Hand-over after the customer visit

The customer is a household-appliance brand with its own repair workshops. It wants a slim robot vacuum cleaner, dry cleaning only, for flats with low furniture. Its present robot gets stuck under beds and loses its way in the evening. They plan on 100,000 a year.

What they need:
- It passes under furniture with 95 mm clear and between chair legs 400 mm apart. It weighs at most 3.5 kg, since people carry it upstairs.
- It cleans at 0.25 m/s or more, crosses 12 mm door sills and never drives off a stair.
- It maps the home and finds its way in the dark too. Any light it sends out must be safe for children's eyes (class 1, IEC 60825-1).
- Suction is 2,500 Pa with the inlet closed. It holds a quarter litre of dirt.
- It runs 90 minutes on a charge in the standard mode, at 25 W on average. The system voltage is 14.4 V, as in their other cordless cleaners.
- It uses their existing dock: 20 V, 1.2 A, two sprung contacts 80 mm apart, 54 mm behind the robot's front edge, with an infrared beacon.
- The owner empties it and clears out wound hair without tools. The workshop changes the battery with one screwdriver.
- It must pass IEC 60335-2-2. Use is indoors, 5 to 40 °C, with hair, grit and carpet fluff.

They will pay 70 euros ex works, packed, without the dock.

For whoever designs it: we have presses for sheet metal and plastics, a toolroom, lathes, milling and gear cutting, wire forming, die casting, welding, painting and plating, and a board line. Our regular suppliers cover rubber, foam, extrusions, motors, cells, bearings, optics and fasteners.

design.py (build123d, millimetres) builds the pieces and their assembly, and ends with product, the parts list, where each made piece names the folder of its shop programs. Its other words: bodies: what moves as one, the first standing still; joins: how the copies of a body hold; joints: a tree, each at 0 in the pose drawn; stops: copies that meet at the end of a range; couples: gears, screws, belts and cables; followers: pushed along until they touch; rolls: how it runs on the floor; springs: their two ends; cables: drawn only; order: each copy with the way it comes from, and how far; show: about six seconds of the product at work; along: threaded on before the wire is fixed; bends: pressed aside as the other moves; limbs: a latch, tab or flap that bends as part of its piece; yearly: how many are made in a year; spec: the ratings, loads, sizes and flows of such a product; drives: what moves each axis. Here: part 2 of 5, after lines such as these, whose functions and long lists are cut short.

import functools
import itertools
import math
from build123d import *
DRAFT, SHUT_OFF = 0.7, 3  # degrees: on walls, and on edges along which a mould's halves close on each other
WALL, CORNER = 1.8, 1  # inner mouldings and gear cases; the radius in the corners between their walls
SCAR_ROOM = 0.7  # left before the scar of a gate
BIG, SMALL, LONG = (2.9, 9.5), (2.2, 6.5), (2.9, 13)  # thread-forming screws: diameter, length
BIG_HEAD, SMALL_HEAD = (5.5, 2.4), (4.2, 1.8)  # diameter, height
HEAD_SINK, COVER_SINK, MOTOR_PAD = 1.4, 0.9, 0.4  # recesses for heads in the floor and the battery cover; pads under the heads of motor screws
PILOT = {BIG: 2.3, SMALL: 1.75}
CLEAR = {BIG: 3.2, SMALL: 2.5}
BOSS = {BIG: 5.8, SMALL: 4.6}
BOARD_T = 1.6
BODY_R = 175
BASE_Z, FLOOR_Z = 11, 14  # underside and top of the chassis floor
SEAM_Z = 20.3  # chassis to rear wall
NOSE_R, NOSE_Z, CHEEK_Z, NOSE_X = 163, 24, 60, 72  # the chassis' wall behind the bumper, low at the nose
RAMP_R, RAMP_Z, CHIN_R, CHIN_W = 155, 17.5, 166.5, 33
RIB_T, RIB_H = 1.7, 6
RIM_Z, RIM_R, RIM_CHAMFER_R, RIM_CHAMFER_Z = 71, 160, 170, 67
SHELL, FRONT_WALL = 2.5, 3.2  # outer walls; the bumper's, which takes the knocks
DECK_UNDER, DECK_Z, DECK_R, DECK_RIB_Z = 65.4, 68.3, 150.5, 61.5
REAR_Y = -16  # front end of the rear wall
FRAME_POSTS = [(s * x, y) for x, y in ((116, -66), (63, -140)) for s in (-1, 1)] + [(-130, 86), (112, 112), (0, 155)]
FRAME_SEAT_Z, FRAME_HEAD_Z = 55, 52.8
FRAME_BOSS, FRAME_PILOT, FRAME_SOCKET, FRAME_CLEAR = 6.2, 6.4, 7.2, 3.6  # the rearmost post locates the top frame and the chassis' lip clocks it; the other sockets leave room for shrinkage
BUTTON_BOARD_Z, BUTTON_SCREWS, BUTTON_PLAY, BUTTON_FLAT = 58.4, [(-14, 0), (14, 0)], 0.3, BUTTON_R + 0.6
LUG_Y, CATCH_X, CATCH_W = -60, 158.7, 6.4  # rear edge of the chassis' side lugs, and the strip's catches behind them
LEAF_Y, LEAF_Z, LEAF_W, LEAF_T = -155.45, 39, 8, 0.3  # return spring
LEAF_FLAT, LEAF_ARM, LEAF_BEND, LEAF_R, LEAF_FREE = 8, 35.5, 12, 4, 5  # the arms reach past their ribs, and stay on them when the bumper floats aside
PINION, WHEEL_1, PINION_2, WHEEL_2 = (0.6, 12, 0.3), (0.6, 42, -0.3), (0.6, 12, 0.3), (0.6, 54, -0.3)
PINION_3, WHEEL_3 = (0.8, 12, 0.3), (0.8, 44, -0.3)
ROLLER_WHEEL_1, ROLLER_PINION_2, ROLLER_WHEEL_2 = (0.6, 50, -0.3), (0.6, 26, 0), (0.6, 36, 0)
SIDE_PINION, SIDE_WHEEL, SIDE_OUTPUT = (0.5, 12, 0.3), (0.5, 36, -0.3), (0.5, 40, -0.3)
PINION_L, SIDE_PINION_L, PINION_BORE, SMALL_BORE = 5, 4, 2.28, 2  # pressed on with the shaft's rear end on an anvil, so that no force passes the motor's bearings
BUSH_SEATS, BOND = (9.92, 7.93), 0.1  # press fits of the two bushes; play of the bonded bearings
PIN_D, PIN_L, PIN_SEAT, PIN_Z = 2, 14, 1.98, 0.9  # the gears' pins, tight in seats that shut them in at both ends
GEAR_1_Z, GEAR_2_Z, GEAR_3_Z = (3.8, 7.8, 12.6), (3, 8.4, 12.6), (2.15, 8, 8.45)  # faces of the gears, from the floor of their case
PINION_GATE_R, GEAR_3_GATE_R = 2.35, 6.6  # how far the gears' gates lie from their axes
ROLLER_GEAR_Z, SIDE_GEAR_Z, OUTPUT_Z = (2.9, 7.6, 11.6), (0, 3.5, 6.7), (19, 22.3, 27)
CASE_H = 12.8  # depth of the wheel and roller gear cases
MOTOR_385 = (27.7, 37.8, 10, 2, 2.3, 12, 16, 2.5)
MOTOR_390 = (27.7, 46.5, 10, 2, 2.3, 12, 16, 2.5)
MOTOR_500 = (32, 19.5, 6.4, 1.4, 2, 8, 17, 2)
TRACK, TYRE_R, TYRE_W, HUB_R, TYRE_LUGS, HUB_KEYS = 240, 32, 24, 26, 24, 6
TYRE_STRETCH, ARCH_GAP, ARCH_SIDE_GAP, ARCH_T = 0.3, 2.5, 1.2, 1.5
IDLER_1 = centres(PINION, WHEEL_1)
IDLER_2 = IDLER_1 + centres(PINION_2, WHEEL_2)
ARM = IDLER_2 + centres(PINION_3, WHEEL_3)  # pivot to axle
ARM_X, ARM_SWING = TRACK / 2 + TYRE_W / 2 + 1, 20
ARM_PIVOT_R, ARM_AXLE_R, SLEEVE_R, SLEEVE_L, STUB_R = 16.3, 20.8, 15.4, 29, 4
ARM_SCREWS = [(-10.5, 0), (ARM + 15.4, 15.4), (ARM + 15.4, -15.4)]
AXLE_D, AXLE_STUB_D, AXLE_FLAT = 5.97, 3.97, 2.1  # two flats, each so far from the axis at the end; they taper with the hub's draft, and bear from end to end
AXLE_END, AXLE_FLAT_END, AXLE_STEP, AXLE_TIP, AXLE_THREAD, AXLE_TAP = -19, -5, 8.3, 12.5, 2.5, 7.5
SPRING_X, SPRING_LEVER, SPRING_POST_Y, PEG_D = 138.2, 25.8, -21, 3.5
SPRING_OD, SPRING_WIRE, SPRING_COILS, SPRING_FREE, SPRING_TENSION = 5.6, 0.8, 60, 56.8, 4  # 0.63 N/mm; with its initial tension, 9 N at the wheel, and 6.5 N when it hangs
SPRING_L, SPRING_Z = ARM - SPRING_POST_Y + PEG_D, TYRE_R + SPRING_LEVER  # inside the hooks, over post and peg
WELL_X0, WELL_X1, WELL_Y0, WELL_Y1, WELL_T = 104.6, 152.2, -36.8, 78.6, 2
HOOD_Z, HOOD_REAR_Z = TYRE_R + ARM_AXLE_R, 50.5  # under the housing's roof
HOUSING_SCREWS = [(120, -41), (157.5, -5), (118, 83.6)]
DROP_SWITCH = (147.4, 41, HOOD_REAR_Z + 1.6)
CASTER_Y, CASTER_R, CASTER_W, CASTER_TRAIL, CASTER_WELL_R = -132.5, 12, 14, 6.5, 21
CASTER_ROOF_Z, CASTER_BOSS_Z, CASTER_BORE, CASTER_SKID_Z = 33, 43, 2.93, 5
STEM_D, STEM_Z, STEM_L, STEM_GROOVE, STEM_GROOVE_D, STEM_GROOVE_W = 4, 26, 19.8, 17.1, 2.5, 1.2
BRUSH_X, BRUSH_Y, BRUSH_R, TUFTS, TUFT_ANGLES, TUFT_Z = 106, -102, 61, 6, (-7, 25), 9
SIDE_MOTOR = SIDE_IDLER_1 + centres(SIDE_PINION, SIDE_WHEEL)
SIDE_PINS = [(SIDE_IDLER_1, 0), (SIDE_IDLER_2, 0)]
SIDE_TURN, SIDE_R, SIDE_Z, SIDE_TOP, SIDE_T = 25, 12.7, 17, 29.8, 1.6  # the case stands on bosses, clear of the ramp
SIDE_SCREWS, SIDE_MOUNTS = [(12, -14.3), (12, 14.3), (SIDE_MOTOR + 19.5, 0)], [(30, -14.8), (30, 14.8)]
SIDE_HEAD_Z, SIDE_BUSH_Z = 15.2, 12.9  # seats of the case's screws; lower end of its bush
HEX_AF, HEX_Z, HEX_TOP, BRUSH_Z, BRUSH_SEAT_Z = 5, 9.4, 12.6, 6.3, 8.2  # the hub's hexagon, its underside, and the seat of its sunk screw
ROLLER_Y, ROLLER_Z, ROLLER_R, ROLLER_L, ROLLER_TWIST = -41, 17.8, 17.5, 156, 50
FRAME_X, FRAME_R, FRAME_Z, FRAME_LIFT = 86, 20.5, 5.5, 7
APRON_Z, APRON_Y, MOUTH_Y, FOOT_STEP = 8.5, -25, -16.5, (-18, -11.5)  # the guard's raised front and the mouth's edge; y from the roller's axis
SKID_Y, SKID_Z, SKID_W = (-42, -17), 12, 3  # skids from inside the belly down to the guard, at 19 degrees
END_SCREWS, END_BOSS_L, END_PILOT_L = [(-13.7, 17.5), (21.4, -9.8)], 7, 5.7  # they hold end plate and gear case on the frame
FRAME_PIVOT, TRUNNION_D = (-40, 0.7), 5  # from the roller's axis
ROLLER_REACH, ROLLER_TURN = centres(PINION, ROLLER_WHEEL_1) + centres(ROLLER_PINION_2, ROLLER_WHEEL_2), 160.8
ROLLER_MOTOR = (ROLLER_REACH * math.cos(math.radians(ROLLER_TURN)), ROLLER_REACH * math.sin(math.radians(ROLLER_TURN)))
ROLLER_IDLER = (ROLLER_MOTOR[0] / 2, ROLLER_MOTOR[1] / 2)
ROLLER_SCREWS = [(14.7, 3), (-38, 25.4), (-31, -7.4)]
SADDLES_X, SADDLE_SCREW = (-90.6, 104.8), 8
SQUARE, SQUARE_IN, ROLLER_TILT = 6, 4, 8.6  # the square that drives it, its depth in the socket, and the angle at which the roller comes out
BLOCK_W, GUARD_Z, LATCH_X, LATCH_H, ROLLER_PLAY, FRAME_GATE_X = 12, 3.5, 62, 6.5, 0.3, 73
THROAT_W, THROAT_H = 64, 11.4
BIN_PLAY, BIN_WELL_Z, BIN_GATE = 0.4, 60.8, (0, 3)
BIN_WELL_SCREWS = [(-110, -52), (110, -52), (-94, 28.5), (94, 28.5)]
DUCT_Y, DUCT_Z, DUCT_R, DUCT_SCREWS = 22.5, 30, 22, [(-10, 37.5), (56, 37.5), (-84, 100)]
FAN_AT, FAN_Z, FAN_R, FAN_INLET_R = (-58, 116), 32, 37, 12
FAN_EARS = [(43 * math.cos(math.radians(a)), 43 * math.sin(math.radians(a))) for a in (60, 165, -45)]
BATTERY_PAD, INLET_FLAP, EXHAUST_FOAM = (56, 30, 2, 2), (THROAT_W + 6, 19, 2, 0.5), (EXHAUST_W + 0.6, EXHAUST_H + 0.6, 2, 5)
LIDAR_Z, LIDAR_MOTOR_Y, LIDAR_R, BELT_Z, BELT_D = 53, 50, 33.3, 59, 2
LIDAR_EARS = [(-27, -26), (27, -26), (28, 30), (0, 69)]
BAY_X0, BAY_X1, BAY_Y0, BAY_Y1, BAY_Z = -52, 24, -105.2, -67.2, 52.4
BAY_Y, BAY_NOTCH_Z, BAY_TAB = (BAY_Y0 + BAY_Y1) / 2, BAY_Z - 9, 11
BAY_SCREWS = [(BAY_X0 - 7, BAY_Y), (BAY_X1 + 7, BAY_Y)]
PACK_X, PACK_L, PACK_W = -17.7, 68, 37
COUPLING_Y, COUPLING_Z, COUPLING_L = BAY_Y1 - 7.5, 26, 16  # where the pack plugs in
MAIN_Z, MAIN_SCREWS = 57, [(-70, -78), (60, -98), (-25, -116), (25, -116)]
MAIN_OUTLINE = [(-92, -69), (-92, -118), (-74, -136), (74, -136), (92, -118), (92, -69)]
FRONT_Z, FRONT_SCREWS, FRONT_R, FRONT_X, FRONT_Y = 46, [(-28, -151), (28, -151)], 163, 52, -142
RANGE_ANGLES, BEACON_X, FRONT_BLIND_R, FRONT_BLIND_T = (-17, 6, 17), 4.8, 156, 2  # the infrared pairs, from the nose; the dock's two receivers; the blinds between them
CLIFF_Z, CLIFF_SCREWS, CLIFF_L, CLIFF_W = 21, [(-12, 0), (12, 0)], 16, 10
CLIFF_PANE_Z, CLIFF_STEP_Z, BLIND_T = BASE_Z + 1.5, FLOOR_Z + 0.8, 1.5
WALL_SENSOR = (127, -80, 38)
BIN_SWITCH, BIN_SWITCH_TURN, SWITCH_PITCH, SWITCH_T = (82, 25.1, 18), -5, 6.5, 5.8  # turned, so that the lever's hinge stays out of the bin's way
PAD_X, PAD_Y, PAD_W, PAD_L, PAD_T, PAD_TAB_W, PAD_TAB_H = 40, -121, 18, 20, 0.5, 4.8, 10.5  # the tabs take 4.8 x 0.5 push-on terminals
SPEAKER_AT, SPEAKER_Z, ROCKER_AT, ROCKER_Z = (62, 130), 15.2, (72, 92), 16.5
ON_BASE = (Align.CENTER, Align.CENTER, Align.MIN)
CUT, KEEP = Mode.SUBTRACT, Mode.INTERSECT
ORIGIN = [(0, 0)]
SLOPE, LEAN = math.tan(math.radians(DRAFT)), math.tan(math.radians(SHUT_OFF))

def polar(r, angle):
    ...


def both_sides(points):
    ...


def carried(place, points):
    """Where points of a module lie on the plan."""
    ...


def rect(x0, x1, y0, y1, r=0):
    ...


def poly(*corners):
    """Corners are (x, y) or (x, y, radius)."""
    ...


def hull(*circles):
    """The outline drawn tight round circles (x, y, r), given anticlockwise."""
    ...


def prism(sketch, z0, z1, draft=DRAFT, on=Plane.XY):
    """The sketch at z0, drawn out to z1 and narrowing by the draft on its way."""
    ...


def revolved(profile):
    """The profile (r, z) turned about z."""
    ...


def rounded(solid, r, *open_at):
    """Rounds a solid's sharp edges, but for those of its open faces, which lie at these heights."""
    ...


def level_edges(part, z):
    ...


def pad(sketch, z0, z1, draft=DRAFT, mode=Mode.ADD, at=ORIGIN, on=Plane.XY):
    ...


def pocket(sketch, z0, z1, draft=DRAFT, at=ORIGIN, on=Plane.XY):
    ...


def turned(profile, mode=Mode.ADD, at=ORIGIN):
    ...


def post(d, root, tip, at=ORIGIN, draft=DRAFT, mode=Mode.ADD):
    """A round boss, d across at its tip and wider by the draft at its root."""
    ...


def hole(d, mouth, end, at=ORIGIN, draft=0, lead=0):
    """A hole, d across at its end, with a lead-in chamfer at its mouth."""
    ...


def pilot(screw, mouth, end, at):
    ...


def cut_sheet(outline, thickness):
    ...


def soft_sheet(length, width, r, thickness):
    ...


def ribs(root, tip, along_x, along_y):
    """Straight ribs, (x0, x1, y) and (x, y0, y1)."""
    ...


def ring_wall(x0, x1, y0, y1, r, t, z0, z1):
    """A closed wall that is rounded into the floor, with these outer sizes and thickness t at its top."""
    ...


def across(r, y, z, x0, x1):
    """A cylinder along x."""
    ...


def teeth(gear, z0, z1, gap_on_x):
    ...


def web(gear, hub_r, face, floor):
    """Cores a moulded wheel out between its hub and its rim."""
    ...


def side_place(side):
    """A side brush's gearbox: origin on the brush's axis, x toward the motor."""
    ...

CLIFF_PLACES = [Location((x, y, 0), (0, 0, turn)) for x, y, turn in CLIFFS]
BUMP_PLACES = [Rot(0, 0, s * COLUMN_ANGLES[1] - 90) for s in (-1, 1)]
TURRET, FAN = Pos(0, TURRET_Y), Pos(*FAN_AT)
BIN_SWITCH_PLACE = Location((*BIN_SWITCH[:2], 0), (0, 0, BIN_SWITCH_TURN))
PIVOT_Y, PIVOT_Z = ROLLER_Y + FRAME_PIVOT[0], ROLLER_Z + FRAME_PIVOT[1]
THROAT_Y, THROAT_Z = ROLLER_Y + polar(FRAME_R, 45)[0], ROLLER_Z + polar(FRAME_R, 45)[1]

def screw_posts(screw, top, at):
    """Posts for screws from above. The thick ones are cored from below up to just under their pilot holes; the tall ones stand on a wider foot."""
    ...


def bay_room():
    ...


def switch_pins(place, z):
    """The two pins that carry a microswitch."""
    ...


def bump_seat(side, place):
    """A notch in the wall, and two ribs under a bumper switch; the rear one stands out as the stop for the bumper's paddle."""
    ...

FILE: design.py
def make_chassis():
    front = [(0, BASE_Z), (RAMP_R, BASE_Z), (NOSE_R, RAMP_Z), (NOSE_R, SEAM_Z), (NOSE_R - 0.36, CHEEK_Z), (0, CHEEK_Z)]
    rear = [(0, BASE_Z), (BODY_R - 10, BASE_Z), (BODY_R - 0.2, SEAM_Z - 1.6), (BODY_R, SEAM_Z), (BODY_R - SHELL - 0.2, SEAM_Z), (BODY_R - SHELL - 0.4, SEAM_Z + 2.2), (0, SEAM_Z + 2.2)]
    front_room = [(0, FLOOR_Z), (RAMP_R + 0.3, FLOOR_Z, 3), (NOSE_R - 2.76, RAMP_Z + 0.5, 1.5), (NOSE_R - 2.38, CHEEK_Z + 1), (0, CHEEK_Z + 1)]
    rear_room = [(0, FLOOR_Z), (BODY_R - 11, FLOOR_Z, 3), (BODY_R - 4.3, SEAM_Z - 1.4, 1.5), (BODY_R - 4.1, NOSE_Z), (BODY_R - 4.1, CHEEK_Z + 1), (0, CHEEK_Z + 1)]
    behind = lambda y: prism(rect(-200, 200, y, 200), 0, RIM_Z, 0)
    chin = revolved([(RAMP_R, BASE_Z), (CHIN_R, RAMP_Z - 0.6), (CHIN_R, RAMP_Z), (RAMP_R, RAMP_Z)]) & prism(rect(-CHIN_W / 2, CHIN_W / 2, -200, 0), RAMP_Z, 0, 3)
    brushes, mounts = both_sides([(BRUSH_X, BRUSH_Y)]), [p for s in (-1, 1) for p in carried(side_place(s), SIDE_MOUNTS)]
    with BuildPart() as chassis:
        add([revolved(front) - behind(REAR_Y), revolved(rear) & behind(REAR_Y), chin])
        add([revolved(front_room) - behind(REAR_Y + 2), revolved(rear_room) & behind(REAR_Y + 2)], mode=CUT)
        # the wall is cut down at the nose, at the wall sensor and beside the wheels
        for x0, x1, y0, y1, z in ((-NOSE_X, NOSE_X, -200, -100, NOSE_Z), (100, 200, WALL_SENSOR[1] - 9, WALL_SENSOR[1] + 9, WALL_SENSOR[2] - 1), (-200, 200, WELL_Y0 - 2, 0, SEAM_Z + 2.2)):
            pocket(rect(x0, x1, y0, y1), CHEEK_Z, z, 1)
        for s, place in zip((-1, 1), BUMP_PLACES):
            bump_seat(s, place)
        # seats of the side brushes' gear cases
        hole(2 * SIDE_R + 0.8, SIDE_Z + 4, SIDE_Z, brushes, 1)
        post(17, FLOOR_Z, SIDE_Z, brushes)
        post(9.6, FLOOR_Z, SIDE_Z, mounts)
        post(3, FLOOR_Z, SIDE_Z, [p for s in (-1, 1) for p in carried(side_place(s), SIDE_PINS)])  # they shut the gears' pins in
        # lugs over the bumper's strip
        lugs = revolved([(NOSE_R - 1, SEAM_Z), (NOSE_R + 6.4, SEAM_Z), (NOSE_R + 6.3, SEAM_Z + 2), (NOSE_R - 1, SEAM_Z + 2)])
        add([s for y0, y1 in ((LUG_Y - 12, LUG_Y), (-131, -119)) for s in (lugs & prism(rect(-200, 200, y0, y1), 0, RIM_Z, 0)).solids()])
        # wheel wells, with saddles for the arms
        inside = revolved([(0, BASE_Z + 1), (BODY_R - 11, BASE_Z + 1), (BODY_R - 2, SEAM_Z), (BODY_R - 2, RIM_Z), (0, RIM_Z)])
        well = ring_wall(WELL_X0, WELL_X1, WELL_Y0, WELL_Y1, 6, WELL_T, FLOOR_Z - 0.5, TYRE_R) & inside
        well -= [across(SLEEVE_R + 0.15, ARM, TYRE_R, WELL_X0 - 1, WELL_X0 + 4), across(STUB_R + 0.1, ARM, TYRE_R, WELL_X1 - 4, WELL_X1 + 1)]
        add([well, well.mirror(Plane.YZ)])
        for s in (-1, 1):
            pocket(rect(s * (WELL_X0 + WELL_T + 0.5), s * (WELL_X1 - WELL_T - 0.5), WELL_Y0 + WELL_T + 0.5, ARM + 1.5, 3), BASE_Z, FLOOR_Z, 0)
        # battery bay, with a notch for the pack's lead and seats for the cover's tabs
        more = 2 + (BAY_Z - FLOOR_Z) * SLOPE
        pad(rect(BAY_X0 - more - 1, BAY_X1 + more + 1, BAY_Y0 - more - 1, BAY_Y1 + more, 3.6), FLOOR_Z, BAY_Z + SHELL)
        fillet([edge for edge in chassis.edges(Select.LAST) if edge in level_edges(chassis, FLOOR_Z)], CORNER)
        pad(rect(BAY_X0 - 13.5, BAY_X1 + 13.5, BAY_Y - 8, BAY_Y + 8, 3), FLOOR_Z, FLOOR_Z + 2)
        post(BOSS[SMALL], FLOOR_Z, FLOOR_Z + 7.5, BAY_SCREWS)
        add(bay_room(), mode=CUT)
        pocket(rect(BAY_X0 - BAY_TAB - SCAR_ROOM, BAY_X1 + BAY_TAB + SCAR_ROOM, BAY_Y - 6.2, BAY_Y + 6.2, 2), BASE_Z, FLOOR_Z - 0.3, 0)
        pilot(SMALL, FLOOR_Z - 0.3, FLOOR_Z + 6, BAY_SCREWS)
        pocket(rect(BAY_X1 - 5, BAY_X1 + 5, COUPLING_Y - 3.5, COUPLING_Y + 3.5), BAY_Z + SHELL, BAY_NOTCH_Z, 2)
        # roller opening and the saddles of its frame
        skid = FRAME_X - SKID_W - 1
        pocket(poly((-FRAME_X - 8.2, -15.8), (-FRAME_X - 8.2, -64), (-FRAME_X - 2.6, -64), (-FRAME_X - 2.6, -85), (-skid, -85), (-skid, -66), (-LATCH_X + 7.6, -66), (-LATCH_X + 7.6, -63),
                    (LATCH_X - 7.6, -63), (LATCH_X - 7.6, -66), (skid, -66), (skid, -88), (FRAME_X + 16.7, -88), (FRAME_X + 16.7, -15.8)), BASE_Z, FLOOR_Z + CORNER, 0)
        saddles = [(x, PIVOT_Y) for x in SADDLES_X]
        pad(rect(-2, 2, -5, SADDLE_SCREW + 3), FLOOR_Z, PIVOT_Z, at=saddles)
        add([across(TRUNNION_D / 2 + 0.1, PIVOT_Y, PIVOT_Z, x - 3, x + 3) for x in SADDLES_X], mode=CUT)
        pilot(SMALL, PIVOT_Z, PIVOT_Z - 5.4, [(x, y + SADDLE_SCREW) for x, y in saddles])
        # caster well, and the nose that carries the bumper's spring
        r, z = CASTER_WELL_R, CASTER_ROOF_Z
        turned([(0, FLOOR_Z - 0.5), (r + 3.5, FLOOR_Z - 0.5), (r + 3.5, FLOOR_Z), (r + 2.3, FLOOR_Z, CORNER), (r + 2, z + 2, 3.5), (4.3, z + 2, CORNER), (4.1, CASTER_BOSS_Z), (0, CASTER_BOSS_Z)], at=[(0, CASTER_Y)])
        pad(rect(-2.1, 2.1, LEAF_Y + 1, LEAF_Y + 8), z, LEAF_Z + LEAF_W / 2)
        pad(rect(-7, 7, LEAF_Y - 0.25, LEAF_Y + 2.4), FLOOR_Z, LEAF_Z + LEAF_W / 2, 0.6)
        pad(rect(-0.9, 0.9, LEAF_Y - 1.6, LEAF_Y + 1), FLOOR_Z, LEAF_Z - LEAF_W / 2 - 0.1, 0.6, at=both_sides([(5, 0)]))
        turned([(0, BASE_Z), (r + 1, BASE_Z), (r + 0.25, BASE_Z + 0.8), (r, z, 1.5), (STEM_D / 2 + 0.4, z), (STEM_D / 2 + 0.05, z + 0.4),
                (STEM_D / 2 + 0.14, CASTER_BOSS_Z), (0, CASTER_BOSS_Z)], CUT, [(0, CASTER_Y)])
        add(Solid.make_cylinder(PILOT[SMALL] / 2, 7.5, Plane((0, LEAF_Y - 0.7, LEAF_Z), z_dir=(0, 1, 0))), mode=CUT)
        pad(rect(-6, 6, -1.9, 1.9), FLOOR_Z, BIN_SWITCH[2], at=[BIN_SWITCH_PLACE])
        switch_pins(BIN_SWITCH_PLACE, BIN_SWITCH[2])
        # seats of the speaker and the main switch
        turned([(12.4, FLOOR_Z), (15.6, FLOOR_Z), (15.5, SPEAKER_Z + 1.6), (14.15, SPEAKER_Z + 1.6), (14.1, SPEAKER_Z), (12.5, SPEAKER_Z)], at=[SPEAKER_AT])
        pad(rect(-14, 14, -11, 11, 3), FLOOR_Z, ROCKER_Z + WALL, at=[ROCKER_AT])
        pocket(rect(-12, 12, -9, 9, 1.5), BASE_Z, ROCKER_Z, 2, [ROCKER_AT])
        pocket(rect(-9.55, 9.55, -6.4, 6.4), ROCKER_Z, ROCKER_Z + WALL, 0, [ROCKER_AT])
        hole(8, FLOOR_Z, FLOOR_Z - SCAR_ROOM, [BIN_GATE], 60)  # a dimple under the bin's gate
        # stiffening ribs
        ribs(FLOOR_Z, FLOOR_Z + RIB_H, [(-27, 84, 42), (-27, 84, 60), (-27, 100, 76), (-27, 52, 98), (92, 128, 98), (-27, 112, 112), (-27, 43, 125), (-27, 43, 137), (-27, 50, 155), (-112, -86, 112)],
             [(-27, 42, 155), (0, 42, 155), (27, 42, 155), (52, 42, 112), (92, 76, 134), (-112, 86, 112)])
        # posts
        post(9.8, FLOOR_Z, FRAME_SEAT_Z + 1.5, FRAME_POSTS, 0.6)
        hole(FRAME_SOCKET, FRAME_SEAT_Z + 1.5, FRAME_SEAT_Z, FRAME_POSTS[:-1], lead=0.4)
        hole(FRAME_PILOT, FRAME_SEAT_Z + 1.5, FRAME_SEAT_Z, FRAME_POSTS[-1:], lead=0.4)
        hole(6.2, BASE_Z, FRAME_HEAD_Z, FRAME_POSTS, 0.6, 0.4)
        screw_posts(BIG, TYRE_R, both_sides(HOUSING_SCREWS))
        screw_posts(BIG, MAIN_Z, MAIN_SCREWS)
        screw_posts(BIG, BIN_WELL_Z - 2, BIN_WELL_SCREWS)
        screw_posts(BIG, LIDAR_Z, carried(TURRET, LIDAR_EARS))
        screw_posts(BIG, FAN_Z - 1, carried(FAN, FAN_EARS))
        screw_posts(SMALL, FRONT_Z, FRONT_SCREWS)
        screw_posts(SMALL, WALL_SENSOR[2], [WALL_SENSOR[:2]])
        screw_posts(SMALL, CLIFF_Z, [p for place in CLIFF_PLACES for p in carried(place, CLIFF_SCREWS)])
        # holes through the floor
        hole(FRAME_CLEAR, FRAME_HEAD_Z, FRAME_SEAT_Z, FRAME_POSTS)
        hole(CLEAR[BIG], BASE_Z, SIDE_Z, DUCT_SCREWS + mounts)
        hole(6, BASE_Z, BASE_Z + HEAD_SINK, DUCT_SCREWS, 2)
        hole(6, BASE_Z, SIDE_HEAD_Z, mounts, 2)
        hole(13.4, SIDE_Z, BASE_Z, brushes, 0.5, 0.4)
        pocket(rect(-CLIFF_L / 2 + 0.9, CLIFF_L / 2 - 0.9, -CLIFF_W / 2 + 0.9, CLIFF_W / 2 - 0.9, 1.1), BASE_Z, FLOOR_Z, 0, CLIFF_PLACES)
        pocket(rect(-PAD_TAB_W / 2 - 0.2, PAD_TAB_W / 2 + 0.2, -0.9, 0.9), BASE_Z, FLOOR_Z + CORNER, 0, both_sides([(PAD_X, PAD_Y + s * (PAD_L / 2 + 0.6)) for s in (-1, 1)]))
        hole(2.4, BASE_Z, FLOOR_Z, carried(Pos(*SPEAKER_AT), ORIGIN + [polar(r, 360 * k / n) for r, n in ((4.8, 6), (9.6, 12)) for k in range(n)]))
    return chassis.part


def make_battery_cover():
    top = FLOOR_Z - 0.3
    with BuildPart() as cover:
        pad(rect(BAY_X0 - 0.2, BAY_X1 + 0.2, BAY_Y0 - 0.2, BAY_Y1 + 0.2, 1.6), top, BASE_Z + 0.2, 0)
        pad(rect(BAY_X0 - BAY_TAB, BAY_X1 + BAY_TAB, BAY_Y - 5.9, BAY_Y + 5.9, 2), top, BASE_Z + 0.2, 0)
        pad(rect(-0.7, 0.7, -16, 16), top, FLOOR_Z, 0, at=[(PACK_X + s * 22, BAY_Y) for s in (-1, 0, 1)])
        hole(CLEAR[SMALL], BASE_Z, top, BAY_SCREWS)
        hole(4.7, BASE_Z, BASE_Z + 0.2 + COVER_SINK, BAY_SCREWS, 2)
    return cover.part


def make_battery_pad():
    """Foam 2 thick, which the pack squeezes against the bay's roof."""
    return soft_sheet(*BATTERY_PAD)


def make_charging_pad():
    r = PAD_T
    with BuildPart() as contact:
        pad(rect(-PAD_W / 2, PAD_W / 2, -PAD_L / 2, PAD_L / 2, 2), 0, PAD_T, 0)
        with BuildSketch(Plane.YZ):  # two tabs, bent up through the floor
            with Locations((0, 0)):
                RectangleRounded(PAD_L + 2 * (r + PAD_T), 2 * PAD_TAB_H + 10, r + PAD_T, align=(Align.CENTER, Align.MIN))
            with Locations((0, PAD_T)):
                RectangleRounded(PAD_L + 2 * r, 2 * PAD_TAB_H + 10, r, align=(Align.CENTER, Align.MIN), mode=CUT)
            Rectangle(2 * PAD_L, PAD_TAB_H, align=(Align.CENTER, Align.MIN), mode=KEEP)
        extrude(amount=PAD_TAB_W / 2, both=True)
    return contact.part


def make_cliff_window():
    """A tub of infrared plastic whose nose fills the hole in the floor; the sensor's board lies on its rim."""
    x, y = CLIFF_L / 2, CLIFF_W / 2
    with BuildPart() as window:
        pad(rect(-x, x, -y, y, 2), FLOOR_Z, CLIFF_Z)
        pad(rect(-x + 1, x - 1, -y + 1, y - 1, 1), FLOOR_Z, BASE_Z + 0.2, 0)
        pocket(rect(-x + 1.3, x - 1.3, -y + 1.3, y - 1.3, 0.8), CLIFF_Z, CLIFF_STEP_Z)
        pocket(rect(-x + 2.2, x - 2.2, -y + 2.2, y - 2.2, 0.5), CLIFF_STEP_Z, CLIFF_PANE_Z, 1)
    return window.part


BLIND_OUTLINE = [(s * (CLIFF_W / 2 - less), z - CLIFF_PANE_Z) for s in (1, -1) for less, z in ((2.2, CLIFF_PANE_Z), (2.2, CLIFF_STEP_Z), (1.35, CLIFF_STEP_Z), (1.35, CLIFF_Z))[::s]]


def make_cliff_blind():
    """Black foam across the tub, so that the receiver sees the floor and not the emitter."""
    return cut_sheet(BLIND_OUTLINE, BLIND_T)


FRONT_BLIND_OUTLINE = [(FRONT_BLIND_R, 0), (FRONT_R, 0), (FRONT_R, 8), (FRONT_BLIND_R, 8)]  # radius, and height over the board


def make_front_blind():
    """Black foam on the front board, between an emitter and its receiver, and between the dock's two receivers; a rib of the bumper carries it on to the band."""
    return cut_sheet(FRONT_BLIND_OUTLINE, FRONT_BLIND_T)


def make_bumper_spring():
    """Flat in the middle, where the screw holds it; z points to the nose. Both arms are bent further than they sit."""
    tilt = math.radians(LEAF_BEND)
    with BuildPart() as spring:
        with BuildSketch(Plane.XZ):
            with BuildLine():
                ends = []
                for z in (0, LEAF_T):
                    r = LEAF_R + LEAF_T - z
                    knee = (LEAF_FLAT + r * math.sin(tilt), LEAF_R + LEAF_T - r * math.cos(tilt))
                    ends.append((knee[0] + LEAF_ARM * math.cos(tilt), knee[1] + LEAF_ARM * math.sin(tilt)))
                    Line((0, z), (LEAF_FLAT, z))
                    TangentArc((LEAF_FLAT, z), knee, tangent=(1, 0))
                    Line(knee, ends[-1])
                Line(*ends)
                Line((0, 0), (0, LEAF_T))
            make_face()
            mirror(about=Plane.YZ)
        extrude(amount=LEAF_W / 2, both=True)
        hole(CLEAR[SMALL], 0, LEAF_T)
    return spring.part


def board(outline, screw, holes):
    with BuildPart() as laminate:
        pad(outline, 0, BOARD_T, 0)
        hole(CLEAR[screw], 0, BOARD_T, holes)
    return laminate.part


FRONT_OUTLINE = [(-FRONT_X, FRONT_Y), *[(x, -round(math.sqrt(FRONT_R ** 2 - x * x), 1)) for x in (FRONT_X * k / 3 for k in range(-3, 4))], (FRONT_X, FRONT_Y)]
BUTTON_OUTLINE = [(-18, -14), (18, -14), (18, 8), (-18, 8)]
CLIFF_OUTLINE = [(-15.5, -5.5), (15.5, -5.5), (15.5, 5.5), (-15.5, 5.5)]


def make_main_board():
    return board(poly(*MAIN_OUTLINE), BIG, MAIN_SCREWS)


def make_front_board():
    return board(poly(*FRONT_OUTLINE), SMALL, FRONT_SCREWS)


def make_button_board():
    return board(poly(*BUTTON_OUTLINE), SMALL, BUTTON_SCREWS)


def make_cliff_board():
    return board(poly(*CLIFF_OUTLINE), SMALL, CLIFF_SCREWS)


# Wheel modules
# The arm's pieces have their origin on the pivot, x toward the axle and z outboard.
ARM_PINS = [(IDLER_1, 0), (IDLER_2, 0)]
AXLE = [(ARM, 0)]


def arm_outline(less):
    return hull((0, 0, ARM_PIVOT_R - less), (ARM, 0, ARM_AXLE_R - less))


def motor_seat(motor, at, turn, z0, z1, raised=0):
    """The holes for a motor's boss and its two screws, which may enter it by 3 at most."""
    if raised:
        post(5.4, z1, z1 + raised, motor_screws(motor, at, turn), 0)
    hole(motor[2] + 0.1, z0, z1, [at], lead=0.3)
    hole(motor[7] + 0.25, z0, z1 + raised, motor_screws(motor, at, turn))


def pin_seats(mouth, top, pin_end, at):
    """Blind seats in a cover for the ends of the gears' pins. Round the first runs a groove for the scar of its gear's gate."""
    post(5.2, top, pin_end + 1.3, at, 3)
    hole(PIN_SEAT, mouth, pin_end + 0.1, at, lead=0.3)
    floor = mouth - 0.2 + SCAR_ROOM
    turned([(PINION_GATE_R - 0.7, mouth), (PINION_GATE_R + 1.2, mouth), (PINION_GATE_R + 0.7, floor), (PINION_GATE_R - 0.65, floor)], CUT, at[:1])


def motor_screws(motor, at, turn):
    return carried(Location((*at, 0), (0, 0, turn)), [(-motor[6] / 2, 0), (motor[6] / 2, 0)])


@functools.cache
def make_left_wheel_arm():
    """The gear case, which is the swing arm. The sleeve round the motor is its inboard trunnion."""
    can = MOTOR_385[0] / 2 + 0.1
    with BuildPart() as arm:
        pad(arm_outline(0), CASE_H, 0)
        turned([(can, 0, 0.8), (can - 1, 0), (can - 1, 1), (SLEEVE_R, 1), (SLEEVE_R + 0.58, 0), (SLEEVE_R + 0.3, 3 - SLEEVE_L), (SLEEVE_R + 0.02, 3 - SLEEVE_L), (SLEEVE_R - 0.02, -SLEEVE_L),
                (can + 0.33, -SLEEVE_L)])
        pad(rect(SLEEVE_R - 0.3, SLEEVE_R + 2.6, -1, 1), 0, 3 - SLEEVE_L, 0.5)  # thrust rib
        turned([(0, -4), (6.7, -4), (6.75, 0, CORNER), (10, 0, CORNER), (10.2, -3.5), (11.3, -3.5), (11.5, 0, CORNER), (13, 0), (13, 1), (0, 1)], at=AXLE)  # the bush's boss, and a labyrinth against hair
        pad(rect(-2.2, 2.2, ARM_PIVOT_R - 1, SPRING_LEVER + 2.2), CASE_H, 8.6)  # lever for the spring, the drop switch and the lower stop
        post(PEG_D - 0.1, 8.6, 1.3, [(0, SPRING_LEVER)], 0.5)
        add(rounded(prism(arm_outline(WALL), CASE_H, WALL), CORNER, CASE_H), mode=CUT)
        post(5.2, CASE_H, 0, ARM_SCREWS[1:])
        post(4.4, WALL, CASE_H, ARM_SCREWS[:1])
        pilot(SMALL, CASE_H, CASE_H - 5.6, ARM_SCREWS)
        for at, (low, _, _) in zip(ARM_PINS, (GEAR_1_Z, GEAR_2_Z)):
            turned([(0, WALL), (2.6, WALL), (2.6, low - 0.9), (1.8, low - 0.1), (0, low - 0.1)], at=[at])  # chamfered, so that the scar of a gear's gate runs free
            hole(PIN_SEAT, low - 0.1, PIN_Z, [at], lead=0.2)
        hole(BUSH_SEATS[0], -4, WALL, AXLE, lead=0.3)
        hole(2 * GEAR_3_GATE_R + 3, WALL, GEAR_3_Z[0] - SCAR_ROOM, AXLE, 45)  # a recess under the last gear's gate
        motor_seat(MOTOR_385, (0, 0), 90, 0, WALL, MOTOR_PAD)
    return arm.part


def make_right_wheel_arm():
    with BuildPart() as arm:
        add(make_left_wheel_arm())
        mirror(about=Plane.XZ, mode=Mode.REPLACE)
    return arm.part


def make_wheel_arm_cover():
    top, thrust, end = CASE_H + WALL, WELL_X1 - WELL_T - 0.2 - ARM_X, WELL_X1 + 0.3 - ARM_X
    with BuildPart() as cover:
        pad(arm_outline(0), CASE_H, top, 0)
        post(5.4, CASE_H, top, ARM_SCREWS[1:], 0)
        for x, y, r in ((0, 0, ARM_PIVOT_R), (ARM, 0, ARM_AXLE_R)):  # pegs that locate it in the case
            post(2, CASE_H, CASE_H - 1.2, [(x, s * (r - WALL - 1.15)) for s in (-1, 1)], 0)
        turned([(0, top), (6, top), (5.9, thrust), (STUB_R, thrust), (STUB_R, end - 0.3), (STUB_R - 0.3, end), (0, end)])  # outboard trunnion
        hole(4.2, CASE_H, end - WALL, draft=2)
        post(10.6, CASE_H, 8.6, AXLE)
        hole(BUSH_SEATS[1], 8.6, 12.6, AXLE, lead=0.3)
        hole(5, 12.6, CASE_H + 0.2, AXLE)
        pin_seats(CASE_H, top, PIN_Z + PIN_L, ARM_PINS)
        hole(CLEAR[SMALL], CASE_H, top, ARM_SCREWS)
    return cover.part


def pinion(gear, length, bore):
    with BuildPart() as blank:
        teeth(gear, 0, length, False)
        hole(bore, 0, length)
    return blank.part


def make_motor_pinion():
    return pinion(PINION, PINION_L, PINION_BORE)


def make_wheel_gear_1():
    low, step, top = GEAR_1_Z
    with BuildPart() as gear:
        teeth(WHEEL_1, low, step, True)
        teeth(PINION_2, step, top, False)
        web(WHEEL_1, 3, low, step - 2)
        hole(PIN_D + 0.1, low, top)
    return gear.part


def make_wheel_gear_2():
    low, step, top = GEAR_2_Z
    with BuildPart() as gear:
        teeth(PINION_3, low, step, False)
        teeth(WHEEL_2, step, top, True)
        web(WHEEL_2, 3.2, top, step + 2)
        hole(PIN_D + 0.1, low, top)
    return gear.part


def make_wheel_gear_3():
    low, face, top = GEAR_3_Z
    with BuildPart() as gear:
        teeth(WHEEL_3, low, face, True)
        post(10, face, top, draft=0)
        web(WHEEL_3, 5.4, face, low + 2.4)
        hole(AXLE_D - 0.08, low, top, lead=0.3)
    return gear.part


AXLE_KNURL = (2.6, 7.6)


def make_wheel_axle():
    r, stub = AXLE_D / 2, AXLE_STUB_D / 2
    with BuildPart() as axle:
        turned([(0, AXLE_END), (r - 0.3, AXLE_END), (r, AXLE_END + 0.3), (r, AXLE_STEP - 0.3), (r - 0.3, AXLE_STEP), (stub, AXLE_STEP), (stub, AXLE_TIP - 0.3), (stub - 0.3, AXLE_TIP), (0, AXLE_TIP)])
        pocket(rect(AXLE_FLAT, 5, -5, 5), AXLE_END, AXLE_FLAT_END, DRAFT, [Rot(0, 0, 0), Rot(0, 0, 180)])
        hole(AXLE_THREAD, AXLE_END, AXLE_END + AXLE_TAP)
        hole(AXLE_THREAD - 0.45, AXLE_END, AXLE_END + AXLE_TAP + 1.5)
    return axle.part


def hub_keys(grow):
    with PolarLocations(HUB_R, HUB_KEYS) as places:
        return [prism(rect(-1, 1 + grow, -1 - grow, 1 + grow), -TYRE_W + 1, -1, 0.5).moved(place) for place in places.locations]


def make_wheel_hub():
    near, far, inner = -1, -1 - TYRE_W, HUB_R - 2
    with BuildPart() as hub:
        turned([(0, AXLE_END - 2), (inner - 0.1, AXLE_END - 2, CORNER), (inner, far), (HUB_R, far), (HUB_R, far + 2), (HUB_R - 0.27, near), (inner + 0.12, near), (inner - 0.1, AXLE_END, CORNER),
                (5.2, AXLE_END, CORNER), (5, -4.2), (0, -4.2)])
        spoke = [(0.65, -7), (0.75, AXLE_END, CORNER / 2), (1.5, AXLE_END), (1.5, AXLE_END - 1)]
        pad(poly(*spoke, *[(-y, *rest) for y, *rest in spoke[::-1]]), 4.6, inner + 0.5, 0, at=[Rot(0, 0, 30 + 60 * k) for k in range(6)], on=Plane.YZ)
        add(hub_keys(0))
        r, mouth = AXLE_D / 2 + 0.02, AXLE_FLAT_END - 0.3
        flats = AXLE_FLAT + (mouth - 0.6 - AXLE_END) * SLOPE
        side = [(AXLE_FLAT, AXLE_END), (flats, mouth - 0.6), (flats + 0.6, mouth), (5, mouth), (5, 0)]
        seat = prism(poly(*side, *[(-x, z) for x, z in side[::-1]]), -5, 5, 0, Plane.XZ)
        add(seat & revolved([(0, AXLE_END), (r, AXLE_END), (r + 0.16, -4.6), (r + 0.5, -4.2), (0, -4.2)]), mode=CUT)
        hole(AXLE_THREAD + 0.3, AXLE_END - 2, AXLE_END)
    return hub.part


def make_tyre():
    near, far, step = -1, -1 - TYRE_W, 360 / TYRE_LUGS
    middle, tread = (near + far) / 2, TYRE_R - 1.8
    with BuildSketch() as lug:
        Circle(TYRE_R)
        Polygon((tread - 1, -2.7), (TYRE_R + 1, -1.9), (TYRE_R + 1, 1.9), (tread - 1, 2.7), align=None, mode=KEEP)
    with BuildPart() as tyre:
        turned([(HUB_R - TYRE_STRETCH, far), (tread, far), (tread, near), (HUB_R - TYRE_STRETCH - 0.28, near)])  # stretched onto the hub
        pad(lug.sketch, far, middle, 0, at=[Rot(0, 0, k * step) for k in range(TYRE_LUGS)])
        pad(lug.sketch, middle, near, 0, at=[Rot(0, 0, (k + 0.5) * step) for k in range(TYRE_LUGS)])
        pocket(rect(HUB_R - 1, HUB_R + 1.05, -1.05, 1.05), far, near, 0, [Rot(0, 0, k * 360 / HUB_KEYS) for k in range(HUB_KEYS)])
    return tyre.part


def make_wheel_spring():
    """Tension spring with a hook at each end."""
    with BuildPart() as spring:
        Cylinder(SPRING_OD / 2, SPRING_L, align=ON_BASE)
        Cylinder(SPRING_OD / 2 - SPRING_WIRE, SPRING_L, align=ON_BASE, mode=CUT)
    return spring.part


def housing_notches():
    """For the arm's trunnions. Their outer ends lean, since the mould's halves close on each other there."""
    within = prism(rect(WELL_X0 - 1, WELL_X1 + 1, WELL_Y0, WELL_Y1), TYRE_R, RIM_Z, SHUT_OFF)
    return [notch & within for notch in (across(SLEEVE_R + 0.15, ARM, TYRE_R, WELL_X0 - 2, WELL_X0 + 4), across(STUB_R + 0.1, ARM, TYRE_R, WELL_X1 - 4, WELL_X1 + 2))]

@functools.cache
def make_right_wheel_housing():
    def shape(t):  # the room for t = 0, the outside for t = 1
        side, roof, fender = WELL_T * (1 - t), 1.6 * t, TYRE_R + ARCH_GAP + ARCH_T * t
        flank = ARM_X - 1 + ARCH_SIDE_GAP + ARCH_T * t
        plan = prism(rect(WELL_X0 + side, WELL_X1 - side, WELL_Y0 + side, WELL_Y1 - side, 6 - side), TYRE_R, RIM_Z)
        hood = prism(poly((-50, 0), (90, 0), (90, HOOD_REAR_Z + roof), (34, HOOD_REAR_Z + roof, 10), (2, HOOD_Z + roof, 10), (-50, HOOD_Z + roof)), 100, 160, 0, Plane.YZ)
        arch = revolved([(0, 90), (fender, 90), (fender, flank, CORNER + ARCH_T * t), (0, flank + 0.6)]).moved(Plane.YZ.location * Pos(0, TYRE_R) * Rot(0, 0, -90))
        return rounded(plan & (hood + arch), CORNER, TYRE_R)

    swing = math.radians(ARM_SWING)
    stop_y = ARM - 2.2 / math.cos(swing) - (DROP_SWITCH[2] - TYRE_R) * math.tan(swing)  # where the arm's lever meets the roof
    (x0, y0), (x1, y1), (x2, y2) = HOUSING_SCREWS
    with BuildPart() as housing:
        add(shape(1))
        for ear in (hull((x0, y0, 3.6), (x0, WELL_Y0 + 4.6, 4.6)), hull((x1, y1, 3.6), (WELL_X1 - 4.6, y1, 4.6)), hull((x2, y2, 3.6), (x2, WELL_Y1 - 4.6, 4.6))):
            pad(ear, TYRE_R, TYRE_R + 2.2, 0)
        post(PEG_D - 0.1, HOOD_Z, DECK_UNDER - 0.5, [(SPRING_X, SPRING_POST_Y)], 0.5)  # the deck keeps one hook on this post, and a fence the other on its peg
        pad(rect(SPRING_X - 1, SPRING_X + 1, WELL_Y0 + 0.6, SPRING_POST_Y), HOOD_Z, SPRING_Z - SPRING_WIRE / 2)  # ties the post to the front wall; the hook lies on it
        pad(rect(ARM_X - 1, ARM_X + 0.7, ARM - 12, ARM + 3), HOOD_REAR_Z, SPRING_Z + 2)
        post(1.95, HOOD_REAR_Z, DROP_SWITCH[2] + 4.5, [(DROP_SWITCH[0] + s * SWITCH_PITCH / 2, DROP_SWITCH[1]) for s in (-1, 1)], 0)
        add(shape(0), mode=CUT)
        add(housing_notches(), mode=CUT)
        pocket(rect(ARM_X + 8.2, ARM_X + CASE_H + 0.4, stop_y, ARM + 4), HOOD_REAR_Z - 0.1, DROP_SWITCH[2], 0)
        pocket(rect(ARM_X + 0.9, ARM_X + 9, ARM - 2.2, ARM + 2.2), HOOD_REAR_Z - 0.1, DROP_SWITCH[2], 0)  # lets the lever's peg through
        hole(CLEAR[BIG], TYRE_R, TYRE_R + 2.2, HOUSING_SCREWS)
    return housing.part


def make_left_wheel_housing():
    with BuildPart() as housing:
        add(make_right_wheel_housing())
        mirror(about=Plane.YZ, mode=Mode.REPLACE)
    return housing.part


# Caster
def make_caster_fork():
    """Its cheeks are skids, which lead a sill from the belly down onto the wheel."""
    r, top, cheek = CASTER_WELL_R - 0.7, 2 * CASTER_R + 3.2, CASTER_W / 2 + 0.3
    with BuildPart() as fork:
        turned([(0, top - 2), (r - 1.9, top - 2, CORNER), (r - 1.4, CASTER_R + 3.5), (r, CASTER_R + 3.5), (r - 0.2, top, CORNER + WALL), (4.3, top, CORNER), (4.2, CASTER_ROOF_Z), (0, CASTER_ROOF_Z)])
        side = prism(poly((-15, top - 2), (-14.7, BASE_Z + 1), (CASTER_TRAIL - 3.5, CASTER_SKID_Z), (CASTER_TRAIL + 3.5, CASTER_SKID_Z), (CASTER_TRAIL + 8.5, top - 2), (0, top - 0.5)), -12, 12, 0, Plane.YZ)
        section = [(0.1, 0), (-0.12, top - 2, CORNER), (-1.5, top - 2), (-1.5, top), (4, top), (4, top - 2), (2.6, top - 2, CORNER), (2.38, 0)]  # out from the wheel's room, and z
        add([side & through_rear(poly(*[(s * (cheek + u), *rest) for u, *rest in section]), -20, 20) for s in (-1, 1)])
        relief = prism(hull((CASTER_TRAIL, CASTER_R, 3.8), (CASTER_TRAIL, 0, 4), (CASTER_TRAIL + 6, CASTER_R, 3.8)), -12, 12, 0, Plane.YZ)  # the scar of the wheel's gate runs free in it
        add(relief & prism(rect(-cheek - 0.55, cheek + 0.55, -20, 20), 0, top, 0.5), mode=CUT)
        add(across(CASTER_BORE / 2, CASTER_TRAIL, CASTER_R, -12, 12), mode=CUT)
        hole(STEM_D - 0.07, CASTER_ROOF_Z, STEM_Z, lead=0.3)
    return fork.part


def make_caster_wheel():
    w = CASTER_W / 2
    with BuildPart() as wheel:
        with BuildSketch(Plane.XZ):
            with BuildLine():
                ThreePointArc((CASTER_R - 1.4, -w), (CASTER_R, 0), (CASTER_R - 1.4, w))
                Polyline((CASTER_R - 1.4, w), (CASTER_R - 2.8, w), (CASTER_R - 3, 1), (3.4, 1), (3.2, w), (1.67, w), (1.6, 0), (1.67, -w), (3.2, -w), (3.4, -1),
                         (CASTER_R - 3, -1), (CASTER_R - 2.8, -w), (CASTER_R - 1.4, -w))
            make_face()
        revolve(axis=Axis.Z)
    return wheel.part


STEM_KNURL = (0.8, 6)


def make_caster_stem():
    r, groove = STEM_D / 2 - 0.015, STEM_GROOVE_D / 2
    with BuildPart() as stem:
        turned([(0, 0), (r - 0.3, 0), (r, 0.3), (r, STEM_GROOVE), (groove, STEM_GROOVE), (groove, STEM_GROOVE + STEM_GROOVE_W), (r, STEM_GROOVE + STEM_GROOVE_W), (r, STEM_L - 0.3), (r - 0.3, STEM_L), (0, STEM_L)])
    return stem.part


# Side brushes
SIDE_GEARS_Z = (22.7, 19.1)  # undersides of the two compound gears


def side_outline(less):
    return hull((0, 0, SIDE_R - less), (SIDE_MOTOR, 0, SIDE_R - less))


def make_side_gear_case():
    floor, tail = SIDE_Z + SIDE_T, SIDE_SCREWS[2][0]
    with BuildPart() as case:
        pad(side_outline(-0.15), SIDE_Z, SIDE_TOP)
        post(4.4, SIDE_Z, SIDE_TOP, SIDE_SCREWS)
        pad(rect(SIDE_MOTOR + SIDE_R - 1, tail, -0.9, 0.9), SIDE_Z, SIDE_TOP - 1)
        post(BOSS[BIG], SIDE_Z, SIDE_Z + 10.2, SIDE_MOUNTS)
        add(rounded(prism(side_outline(SIDE_T), SIDE_TOP, floor), SIDE_T / 2, SIDE_TOP), mode=CUT)
        turned([(0, SIDE_BUSH_Z), (6.5, SIDE_BUSH_Z), (6.55, SIDE_Z, CORNER / 2), (8, SIDE_Z), (8, SIDE_Z + 1), (0, SIDE_Z + 1)])
        hole(BUSH_SEATS[0], SIDE_BUSH_Z, floor, lead=0.3)
        for at, z in zip(SIDE_PINS, SIDE_GEARS_Z):
            post(4.3, floor, z - 0.15, [at])
        hole(PIN_SEAT, SIDE_Z, SIDE_TOP, SIDE_PINS)
        pilot(SMALL, SIDE_TOP, SIDE_TOP - 5.8, SIDE_SCREWS)
        pilot(BIG, SIDE_Z, SIDE_Z + 8.6, SIDE_MOUNTS)
    return case.part


def make_side_gear_lid():
    top = SIDE_TOP + SIDE_T
    with BuildPart() as lid:
        pad(side_outline(0), SIDE_TOP, top, 0)
        pad(hull((SIDE_MOTOR, 0, SIDE_R - 2), (*SIDE_SCREWS[2], 2.6)), SIDE_TOP, top, 0)
        pad(hull((*SIDE_SCREWS[0], 2.6), (*SIDE_SCREWS[1], 2.6)), SIDE_TOP, top, 0)
        post(6.4, SIDE_TOP, OUTPUT_Z[1] + 0.15)
        hole(4, OUTPUT_Z[1] + 0.15, SIDE_TOP - 2, draft=0.5, lead=0.3)
        post(4.1, SIDE_TOP, SIDE_GEARS_Z[1] + 6.9, SIDE_PINS[1:])
        post(4.1, SIDE_TOP, SIDE_GEARS_Z[0] + 6.9, SIDE_PINS[:1])
        hole(PIN_SEAT, top, SIDE_Z, SIDE_PINS)
        post(4.4, top, top + 1.2, SIDE_PINS[1:], 3)  # shuts one pin in, as the motor does the other
        hole(CLEAR[SMALL], SIDE_TOP, top, SIDE_SCREWS)
        motor_seat(MOTOR_500, (SIDE_MOTOR, 0), 90, top, SIDE_TOP)
    return lid.part


def make_side_pinion():
    return pinion(SIDE_PINION, SIDE_PINION_L, SMALL_BORE)


def make_side_gear():
    low, step, top = SIDE_GEAR_Z
    with BuildPart() as gear:
        teeth(SIDE_PINION, low, step, False)
        teeth(SIDE_WHEEL, step, top, True)
        web(SIDE_WHEEL, 2.6, top, step + 1.8)
        hole(PIN_D + 0.1, low, top)
    return gear.part


def hexagon(across_flats):
    with BuildSketch() as sketch:
        RegularPolygon(across_flats / 2, 6, major_radius=False)
    return sketch.sketch


def make_side_output_gear():
    low, face, top = OUTPUT_Z
    with BuildPart() as gear:
        teeth(SIDE_OUTPUT, low, face, True)
        web(SIDE_OUTPUT, 3.2, face, low + 1.8)
        post(3.8, face, top, draft=0.5)
        post(5.82, low, HEX_TOP, draft=0.5)
        pad(hexagon(HEX_AF), HEX_TOP, HEX_Z, 0.5)
        hole(PILOT[SMALL], HEX_Z, HEX_Z + 6, lead=0.3)
        hole(1.4, HEX_Z + 6, low + 2, draft=0.6)
    return gear.part


TUFT_D, TUFT_ROOT, TUFT_PLACES = 3, 7, [Rot(0, 0, 360 * k / TUFTS) for k in range(TUFTS)]
HUB_ARM, HUB_PARTING_Z = 18, TUFT_Z - TUFT_D / 2 - 0.2


def make_brush_hub():
    low, part, top, neck = BRUSH_Z, HUB_PARTING_Z, TUFT_Z + 1.6, HEX_TOP - 0.1
    with BuildPart() as hub:
        turned([(0, low), (11.5, low), (13, part), (12.8, top), (11.5, top), (11.3, part + 0.4), (4.4, part + 0.4), (4.3, neck), (0, neck)])
        pad(rect(TUFT_ROOT - 1.5, HUB_ARM, -3, 3), part, top, 1, at=TUFT_PLACES)
        pad(rect(TUFT_ROOT - 1.5, HUB_ARM, -3, 3), part, low, 40, at=TUFT_PLACES)
        pocket(hull((0, TUFT_Z, TUFT_D / 2), (0, top + 2, TUFT_D / 2 + 0.05)), TUFT_ROOT, HUB_ARM + 1, 0, TUFT_PLACES, Plane.YZ)
        pocket(hexagon(HEX_AF + 0.12), neck, HEX_Z)
        hole(CLEAR[SMALL], low, HEX_Z)
        hole(SMALL_HEAD[0] + 0.4, low, BRUSH_SEAT_Z, draft=2)
    return hub.part


def make_bristle_tuft():
    """A bundle of nylon bristles, fused at its root; it droops to the floor and fans out."""
    rows = [(HUB_ARM, TUFT_Z, 1.42, 1.38), (23, 8.1, 1.7, 1.4), (31, 5.5, 2.2, 1.4), (41, 2.7, 3.3, 1.15), (51, 1.3, 5, 0.85), (BRUSH_R, 0.75, 7, 0.6)]  # r, z, half width, half height
    with BuildPart() as tuft:
        for r, z, wide, high in rows:
            with BuildSketch(Plane.YZ.offset(r)):
                with Locations((0, z)):
                    Ellipse(wide, high)
        loft()
        add(across(TUFT_D / 2, 0, TUFT_Z, TUFT_ROOT, HUB_ARM))
        for start, y in ((36, -4), (30, -1.3), (33, 1.3), (38, 4)):  # partings between the strands
            pocket(poly((start, y * 0.3 - 0.05), (BRUSH_R + 1, y - 0.55), (BRUSH_R + 1, y + 0.55), (start, y * 0.3 + 0.05)), -1, TUFT_Z, 0)
    return tuft.part


# Roller
# End plates and gear case have their origin on the roller's axis, x to the rear, y up and z along the axis.
FOOT = [(FOOT_STEP[0], APRON_Z), (FOOT_STEP[1], FRAME_Z)]  # where frame and guard step down from the apron


def tunnel(r):
    """The frame's section: round in front, where it ends high, with a flat for the throat behind."""
    flat, foot = r * math.tan(math.radians(22.5)), [(-r - 0.15, APRON_Z), *FOOT, (r + 0.25, FRAME_Z)]
    with BuildSketch() as sketch:
        with BuildLine():
            Polyline((-r, 0), *[(u, z - ROLLER_Z) for u, z in foot], (r, flat), (flat, r), (0, r))
            RadiusArc((0, r), (-r, 0), -r)
        make_face()
        fillet([sketch.vertices().sort_by_distance((*corner, 0))[0] for corner in ((r, flat), (flat, r))], CORNER + r - (FRAME_R - WALL))
    return sketch.sketch


ROLLER_PLANE = Plane((0, ROLLER_Y, ROLLER_Z), x_dir=(0, 1, 0), z_dir=(1, 0, 0))
LATCHES = [(s * LATCH_X, 0) for s in (-1, 1)]
LEDGE = FRAME_R + 1.2  # outer face of the ledges that the guard's latches grip
LATCH_FEET = [(-1, APRON_Z), (1, FRAME_Z)]  # in front and behind
THROAT = Plane((0, THROAT_Y, THROAT_Z), x_dir=(1, 0, 0), z_dir=(0, 1, 1))


def end_bosses():
    """The bosses for the ends' screws, each with a skirt down to the wall or the foot."""
    r, ((u0, v0), (u1, v1)), foot = BOSS[SMALL] / 2, END_SCREWS, FRAME_Z - ROLLER_Z
    return [hull((u0, v0, r), (u0, v0 - 6, r + 0.08)), hull((u1, v1, r), (u1, foot - 3, r + 0.08)) & rect(0, 30, foot, 0)]


def make_roller_frame():
    throat = THROAT_H / 2 / math.sqrt(2)
    with BuildPart() as frame:
        pad(tunnel(FRAME_R), -FRAME_X, FRAME_X, 0, on=ROLLER_PLANE)
        for s, foot in LATCH_FEET:
            pad(rect(-6, 6, ROLLER_Y + s * (FRAME_R - 1), ROLLER_Y + s * (LEDGE + 0.05)), foot, foot + LATCH_H, at=LATCHES)
        pad(rect(-2.5, 2.5, ROLLER_Y - FRAME_R + 1, ROLLER_Y - LEDGE - 0.05), APRON_Z, APRON_Z + 2, 0, at=[(FRAME_GATE_X, 0)])  # a tab for the gate, clear of the latch
        for s, boss in itertools.product((-1, 1), end_bosses()):
            pad(boss, s * FRAME_X, s * (FRAME_X - END_BOSS_L), 0, on=ROLLER_PLANE)
        pocket(tunnel(FRAME_R - WALL), -FRAME_X, FRAME_X, 0, on=ROLLER_PLANE)
        pocket(rect(-THROAT_W / 2, THROAT_W / 2, THROAT_Y - throat, THROAT_Y + throat, 1.5), THROAT_Z + 5, THROAT_Z - 8)
        add([across(PILOT[SMALL] / 2, ROLLER_Y + u, ROLLER_Z + v, s * FRAME_X, s * (FRAME_X - END_PILOT_L)) for s in (-1, 1) for u, v in END_SCREWS], mode=CUT)
    return frame.part


def frame_end(face, back):
    """A plate that closes the frame, with ears for its two screws and pegs that locate it inside the wall."""
    pad(tunnel(FRAME_R), face, back, 0)
    post(BOSS[SMALL] + 0.3, face, back, END_SCREWS, 0)
    post(1.6, face, math.copysign(1.2, -back), [polar(FRAME_R - WALL - 0.9, a) for a in (-15, 90, 195)], 0)


def make_roller_end_plate():
    block, lobe = BLOCK_W / 2 + 0.1, TRUNNION_D / 2 + 2
    with BuildPart() as plate:
        frame_end(0, -2)
        pad(hull((*FRAME_PIVOT, lobe), (-12, 2, 10)), 0, -2, 0)
        post(TRUNNION_D - 0.08, -2, -6.8, [FRAME_PIVOT], 0.5)
        post(8, -2, -2.4, [FRAME_PIVOT], 0)
        hole(1.8, 0, -5, [FRAME_PIVOT], 1)
        pad(rect(-block - 1.9, block + 1.9, FRAME_Z - ROLLER_Z, block + 1.9), -2, -7.2)
        post(4, -7, -11.5, [(0, FLOOR_Z + 2.03 - ROLLER_Z)], 0.5)  # rests on the floor of the chassis
        add(over_foot(), mode=KEEP)
        add(bearing_slot(), mode=CUT)
        hole(CLEAR[SMALL], 0, -2, END_SCREWS)
    return plate.part


def over_foot():
    """The end plate's foot leans, since the mould's halves close on each other across the slot's mouth."""
    return prism(rect(-60, 60, FRAME_Z - ROLLER_Z - 2 * LEAN, 60), 2, -20, SHUT_OFF)


def bearing_slot():
    """For the bearing block, with a groove along its floor for the block's gate."""
    mouth = FRAME_Z - ROLLER_Z - 1
    return (prism(rect(-BLOCK_W / 2 - 0.15, BLOCK_W / 2 + 0.15, mouth, BLOCK_W / 2 + 0.1), 0, -5.4, 0.5) + prism(rect(-1.8, 1.8, mouth, 1.8), -5.2, -5.2 - SCAR_ROOM, 10)) & over_foot()


def roller_case_outline(less):
    return hull((*ROLLER_MOTOR, 12.5 - less), (*ROLLER_IDLER, 17.9 - less), (0, 0, 13.8 - less), (*ROLLER_IDLER, 17.9 - less))


def make_roller_gear_case():
    with BuildPart() as case:
        frame_end(0, WALL)
        pad(roller_case_outline(-0.15), 0, CASE_H)
        post(4.4, 0, CASE_H, ROLLER_SCREWS)
        pocket(roller_case_outline(WALL - 0.1), CASE_H, WALL)
        post(21.2, 0, -3.4)
        hole(18 + BOND, WALL, -2.2, lead=0.3)
        hole(15.5, -2.2, -3.4)
        post(5.2, WALL, ROLLER_GEAR_Z[0] - 0.1, [ROLLER_IDLER])
        hole(PIN_SEAT, ROLLER_GEAR_Z[0] - 0.1, PIN_Z, [ROLLER_IDLER], lead=0.2)
        pilot(SMALL, CASE_H, CASE_H - 5.6, ROLLER_SCREWS)
        motor_seat(MOTOR_390, ROLLER_MOTOR, ROLLER_TURN + 90, 0, WALL, MOTOR_PAD)
        hole(CLEAR[SMALL], 0, WALL, END_SCREWS)
    return case.part


def make_roller_gear_cover():
    top = CASE_H + WALL
    with BuildPart() as cover:
        pad(roller_case_outline(0), CASE_H, top, 0)
        post(5.2, CASE_H, top, ROLLER_SCREWS, 0)
        pad(hull((SKID_Y[0] - 2, SKID_Z + 1 - ROLLER_Z, 1.5), (SKID_Y[1] - 2, GUARD_Z + 2.5 - ROLLER_Z, 1.5), (0, 0, 13.8), (*ROLLER_MOTOR, 5)), CASE_H, top, 0)  # a skid beside the gear case
        post(9, CASE_H, top + 2, [FRAME_PIVOT])
        post(TRUNNION_D - 0.08, top + 2, top + 6.4, [FRAME_PIVOT], 0.5)
        hole(2, CASE_H, top + 4.6, [FRAME_PIVOT], 1)
        post(4, top, top + 6.4, [(-2.5, FLOOR_Z + 2.03 - ROLLER_Z)], 0.5)  # rests on the floor of the chassis
        post(7.5, top, top + 1.8, draft=0)
        hole(4.05, CASE_H, top + 0.2, lead=0.3)
        hole(2.4, top + 0.2, top + SCAR_ROOM, draft=10)  # a dimple for the output wheel's gate
        pin_seats(CASE_H, top, PIN_Z + PIN_L, [ROLLER_IDLER])
        hole(CLEAR[SMALL], CASE_H, top, ROLLER_SCREWS)
    return cover.part


def make_roller_gear_1():
    low, step, top = ROLLER_GEAR_Z
    with BuildPart() as gear:
        teeth(ROLLER_PINION_2, low, step, False)
        teeth(ROLLER_WHEEL_1, step, top, True)
        post(6, top, CASE_H - 0.2, draft=0)
        web(ROLLER_WHEEL_1, 3, top, step + 2)
        web(ROLLER_PINION_2, 3, low, step - 0.4)
        hole(PIN_D + 0.1, low, CASE_H - 0.2)
    return gear.part


def make_roller_gear_2():
    """The output wheel, with the square socket that takes the roller."""
    socket, tip = SQUARE / 2 + 0.15, SQUARE_IN - 2.2
    with BuildPart() as gear:
        teeth(ROLLER_WHEEL_2, 2.3, 7.2, True)
        turned([(0, -2.2), (5.7, -2.2), (6.04, -1.9), (6.04, WALL), (6.9, WALL), (6.9, 2.3), (0, 2.3)])
        post(3.85, 7.2, CASE_H + WALL, draft=0.5)
        pocket(rect(-socket, socket, -socket, socket), -2.2, 4.4)
        post(3.4, 4.4, tip + ROLLER_PLAY, draft=2)  # the square's tip runs against it, which keeps the blades off the guard's bar
        hole(1.9, tip + ROLLER_PLAY, tip + SCAR_ROOM, draft=10)  # a dimple for the square's gate
        web(ROLLER_WHEEL_2, 5.6, 7.2, 4.3)
    return gear.part


def make_pivot_cap():
    with BuildPart() as cap:
        pad(rect(-5, SADDLE_SCREW + 3, 0, 2), -2, 2, 0, on=Plane.YZ)
        add(across(TRUNNION_D / 2 + 1.7, 0, 0, -2, 2) & prism(rect(-3, 3, -6, 6), 0, 6, 0))
        add(across(TRUNNION_D / 2 + 0.1, 0, 0, -2, 2), mode=CUT)
        hole(CLEAR[SMALL] - 0.1, 0, 2, [(0, SADDLE_SCREW)])
    return cap.part
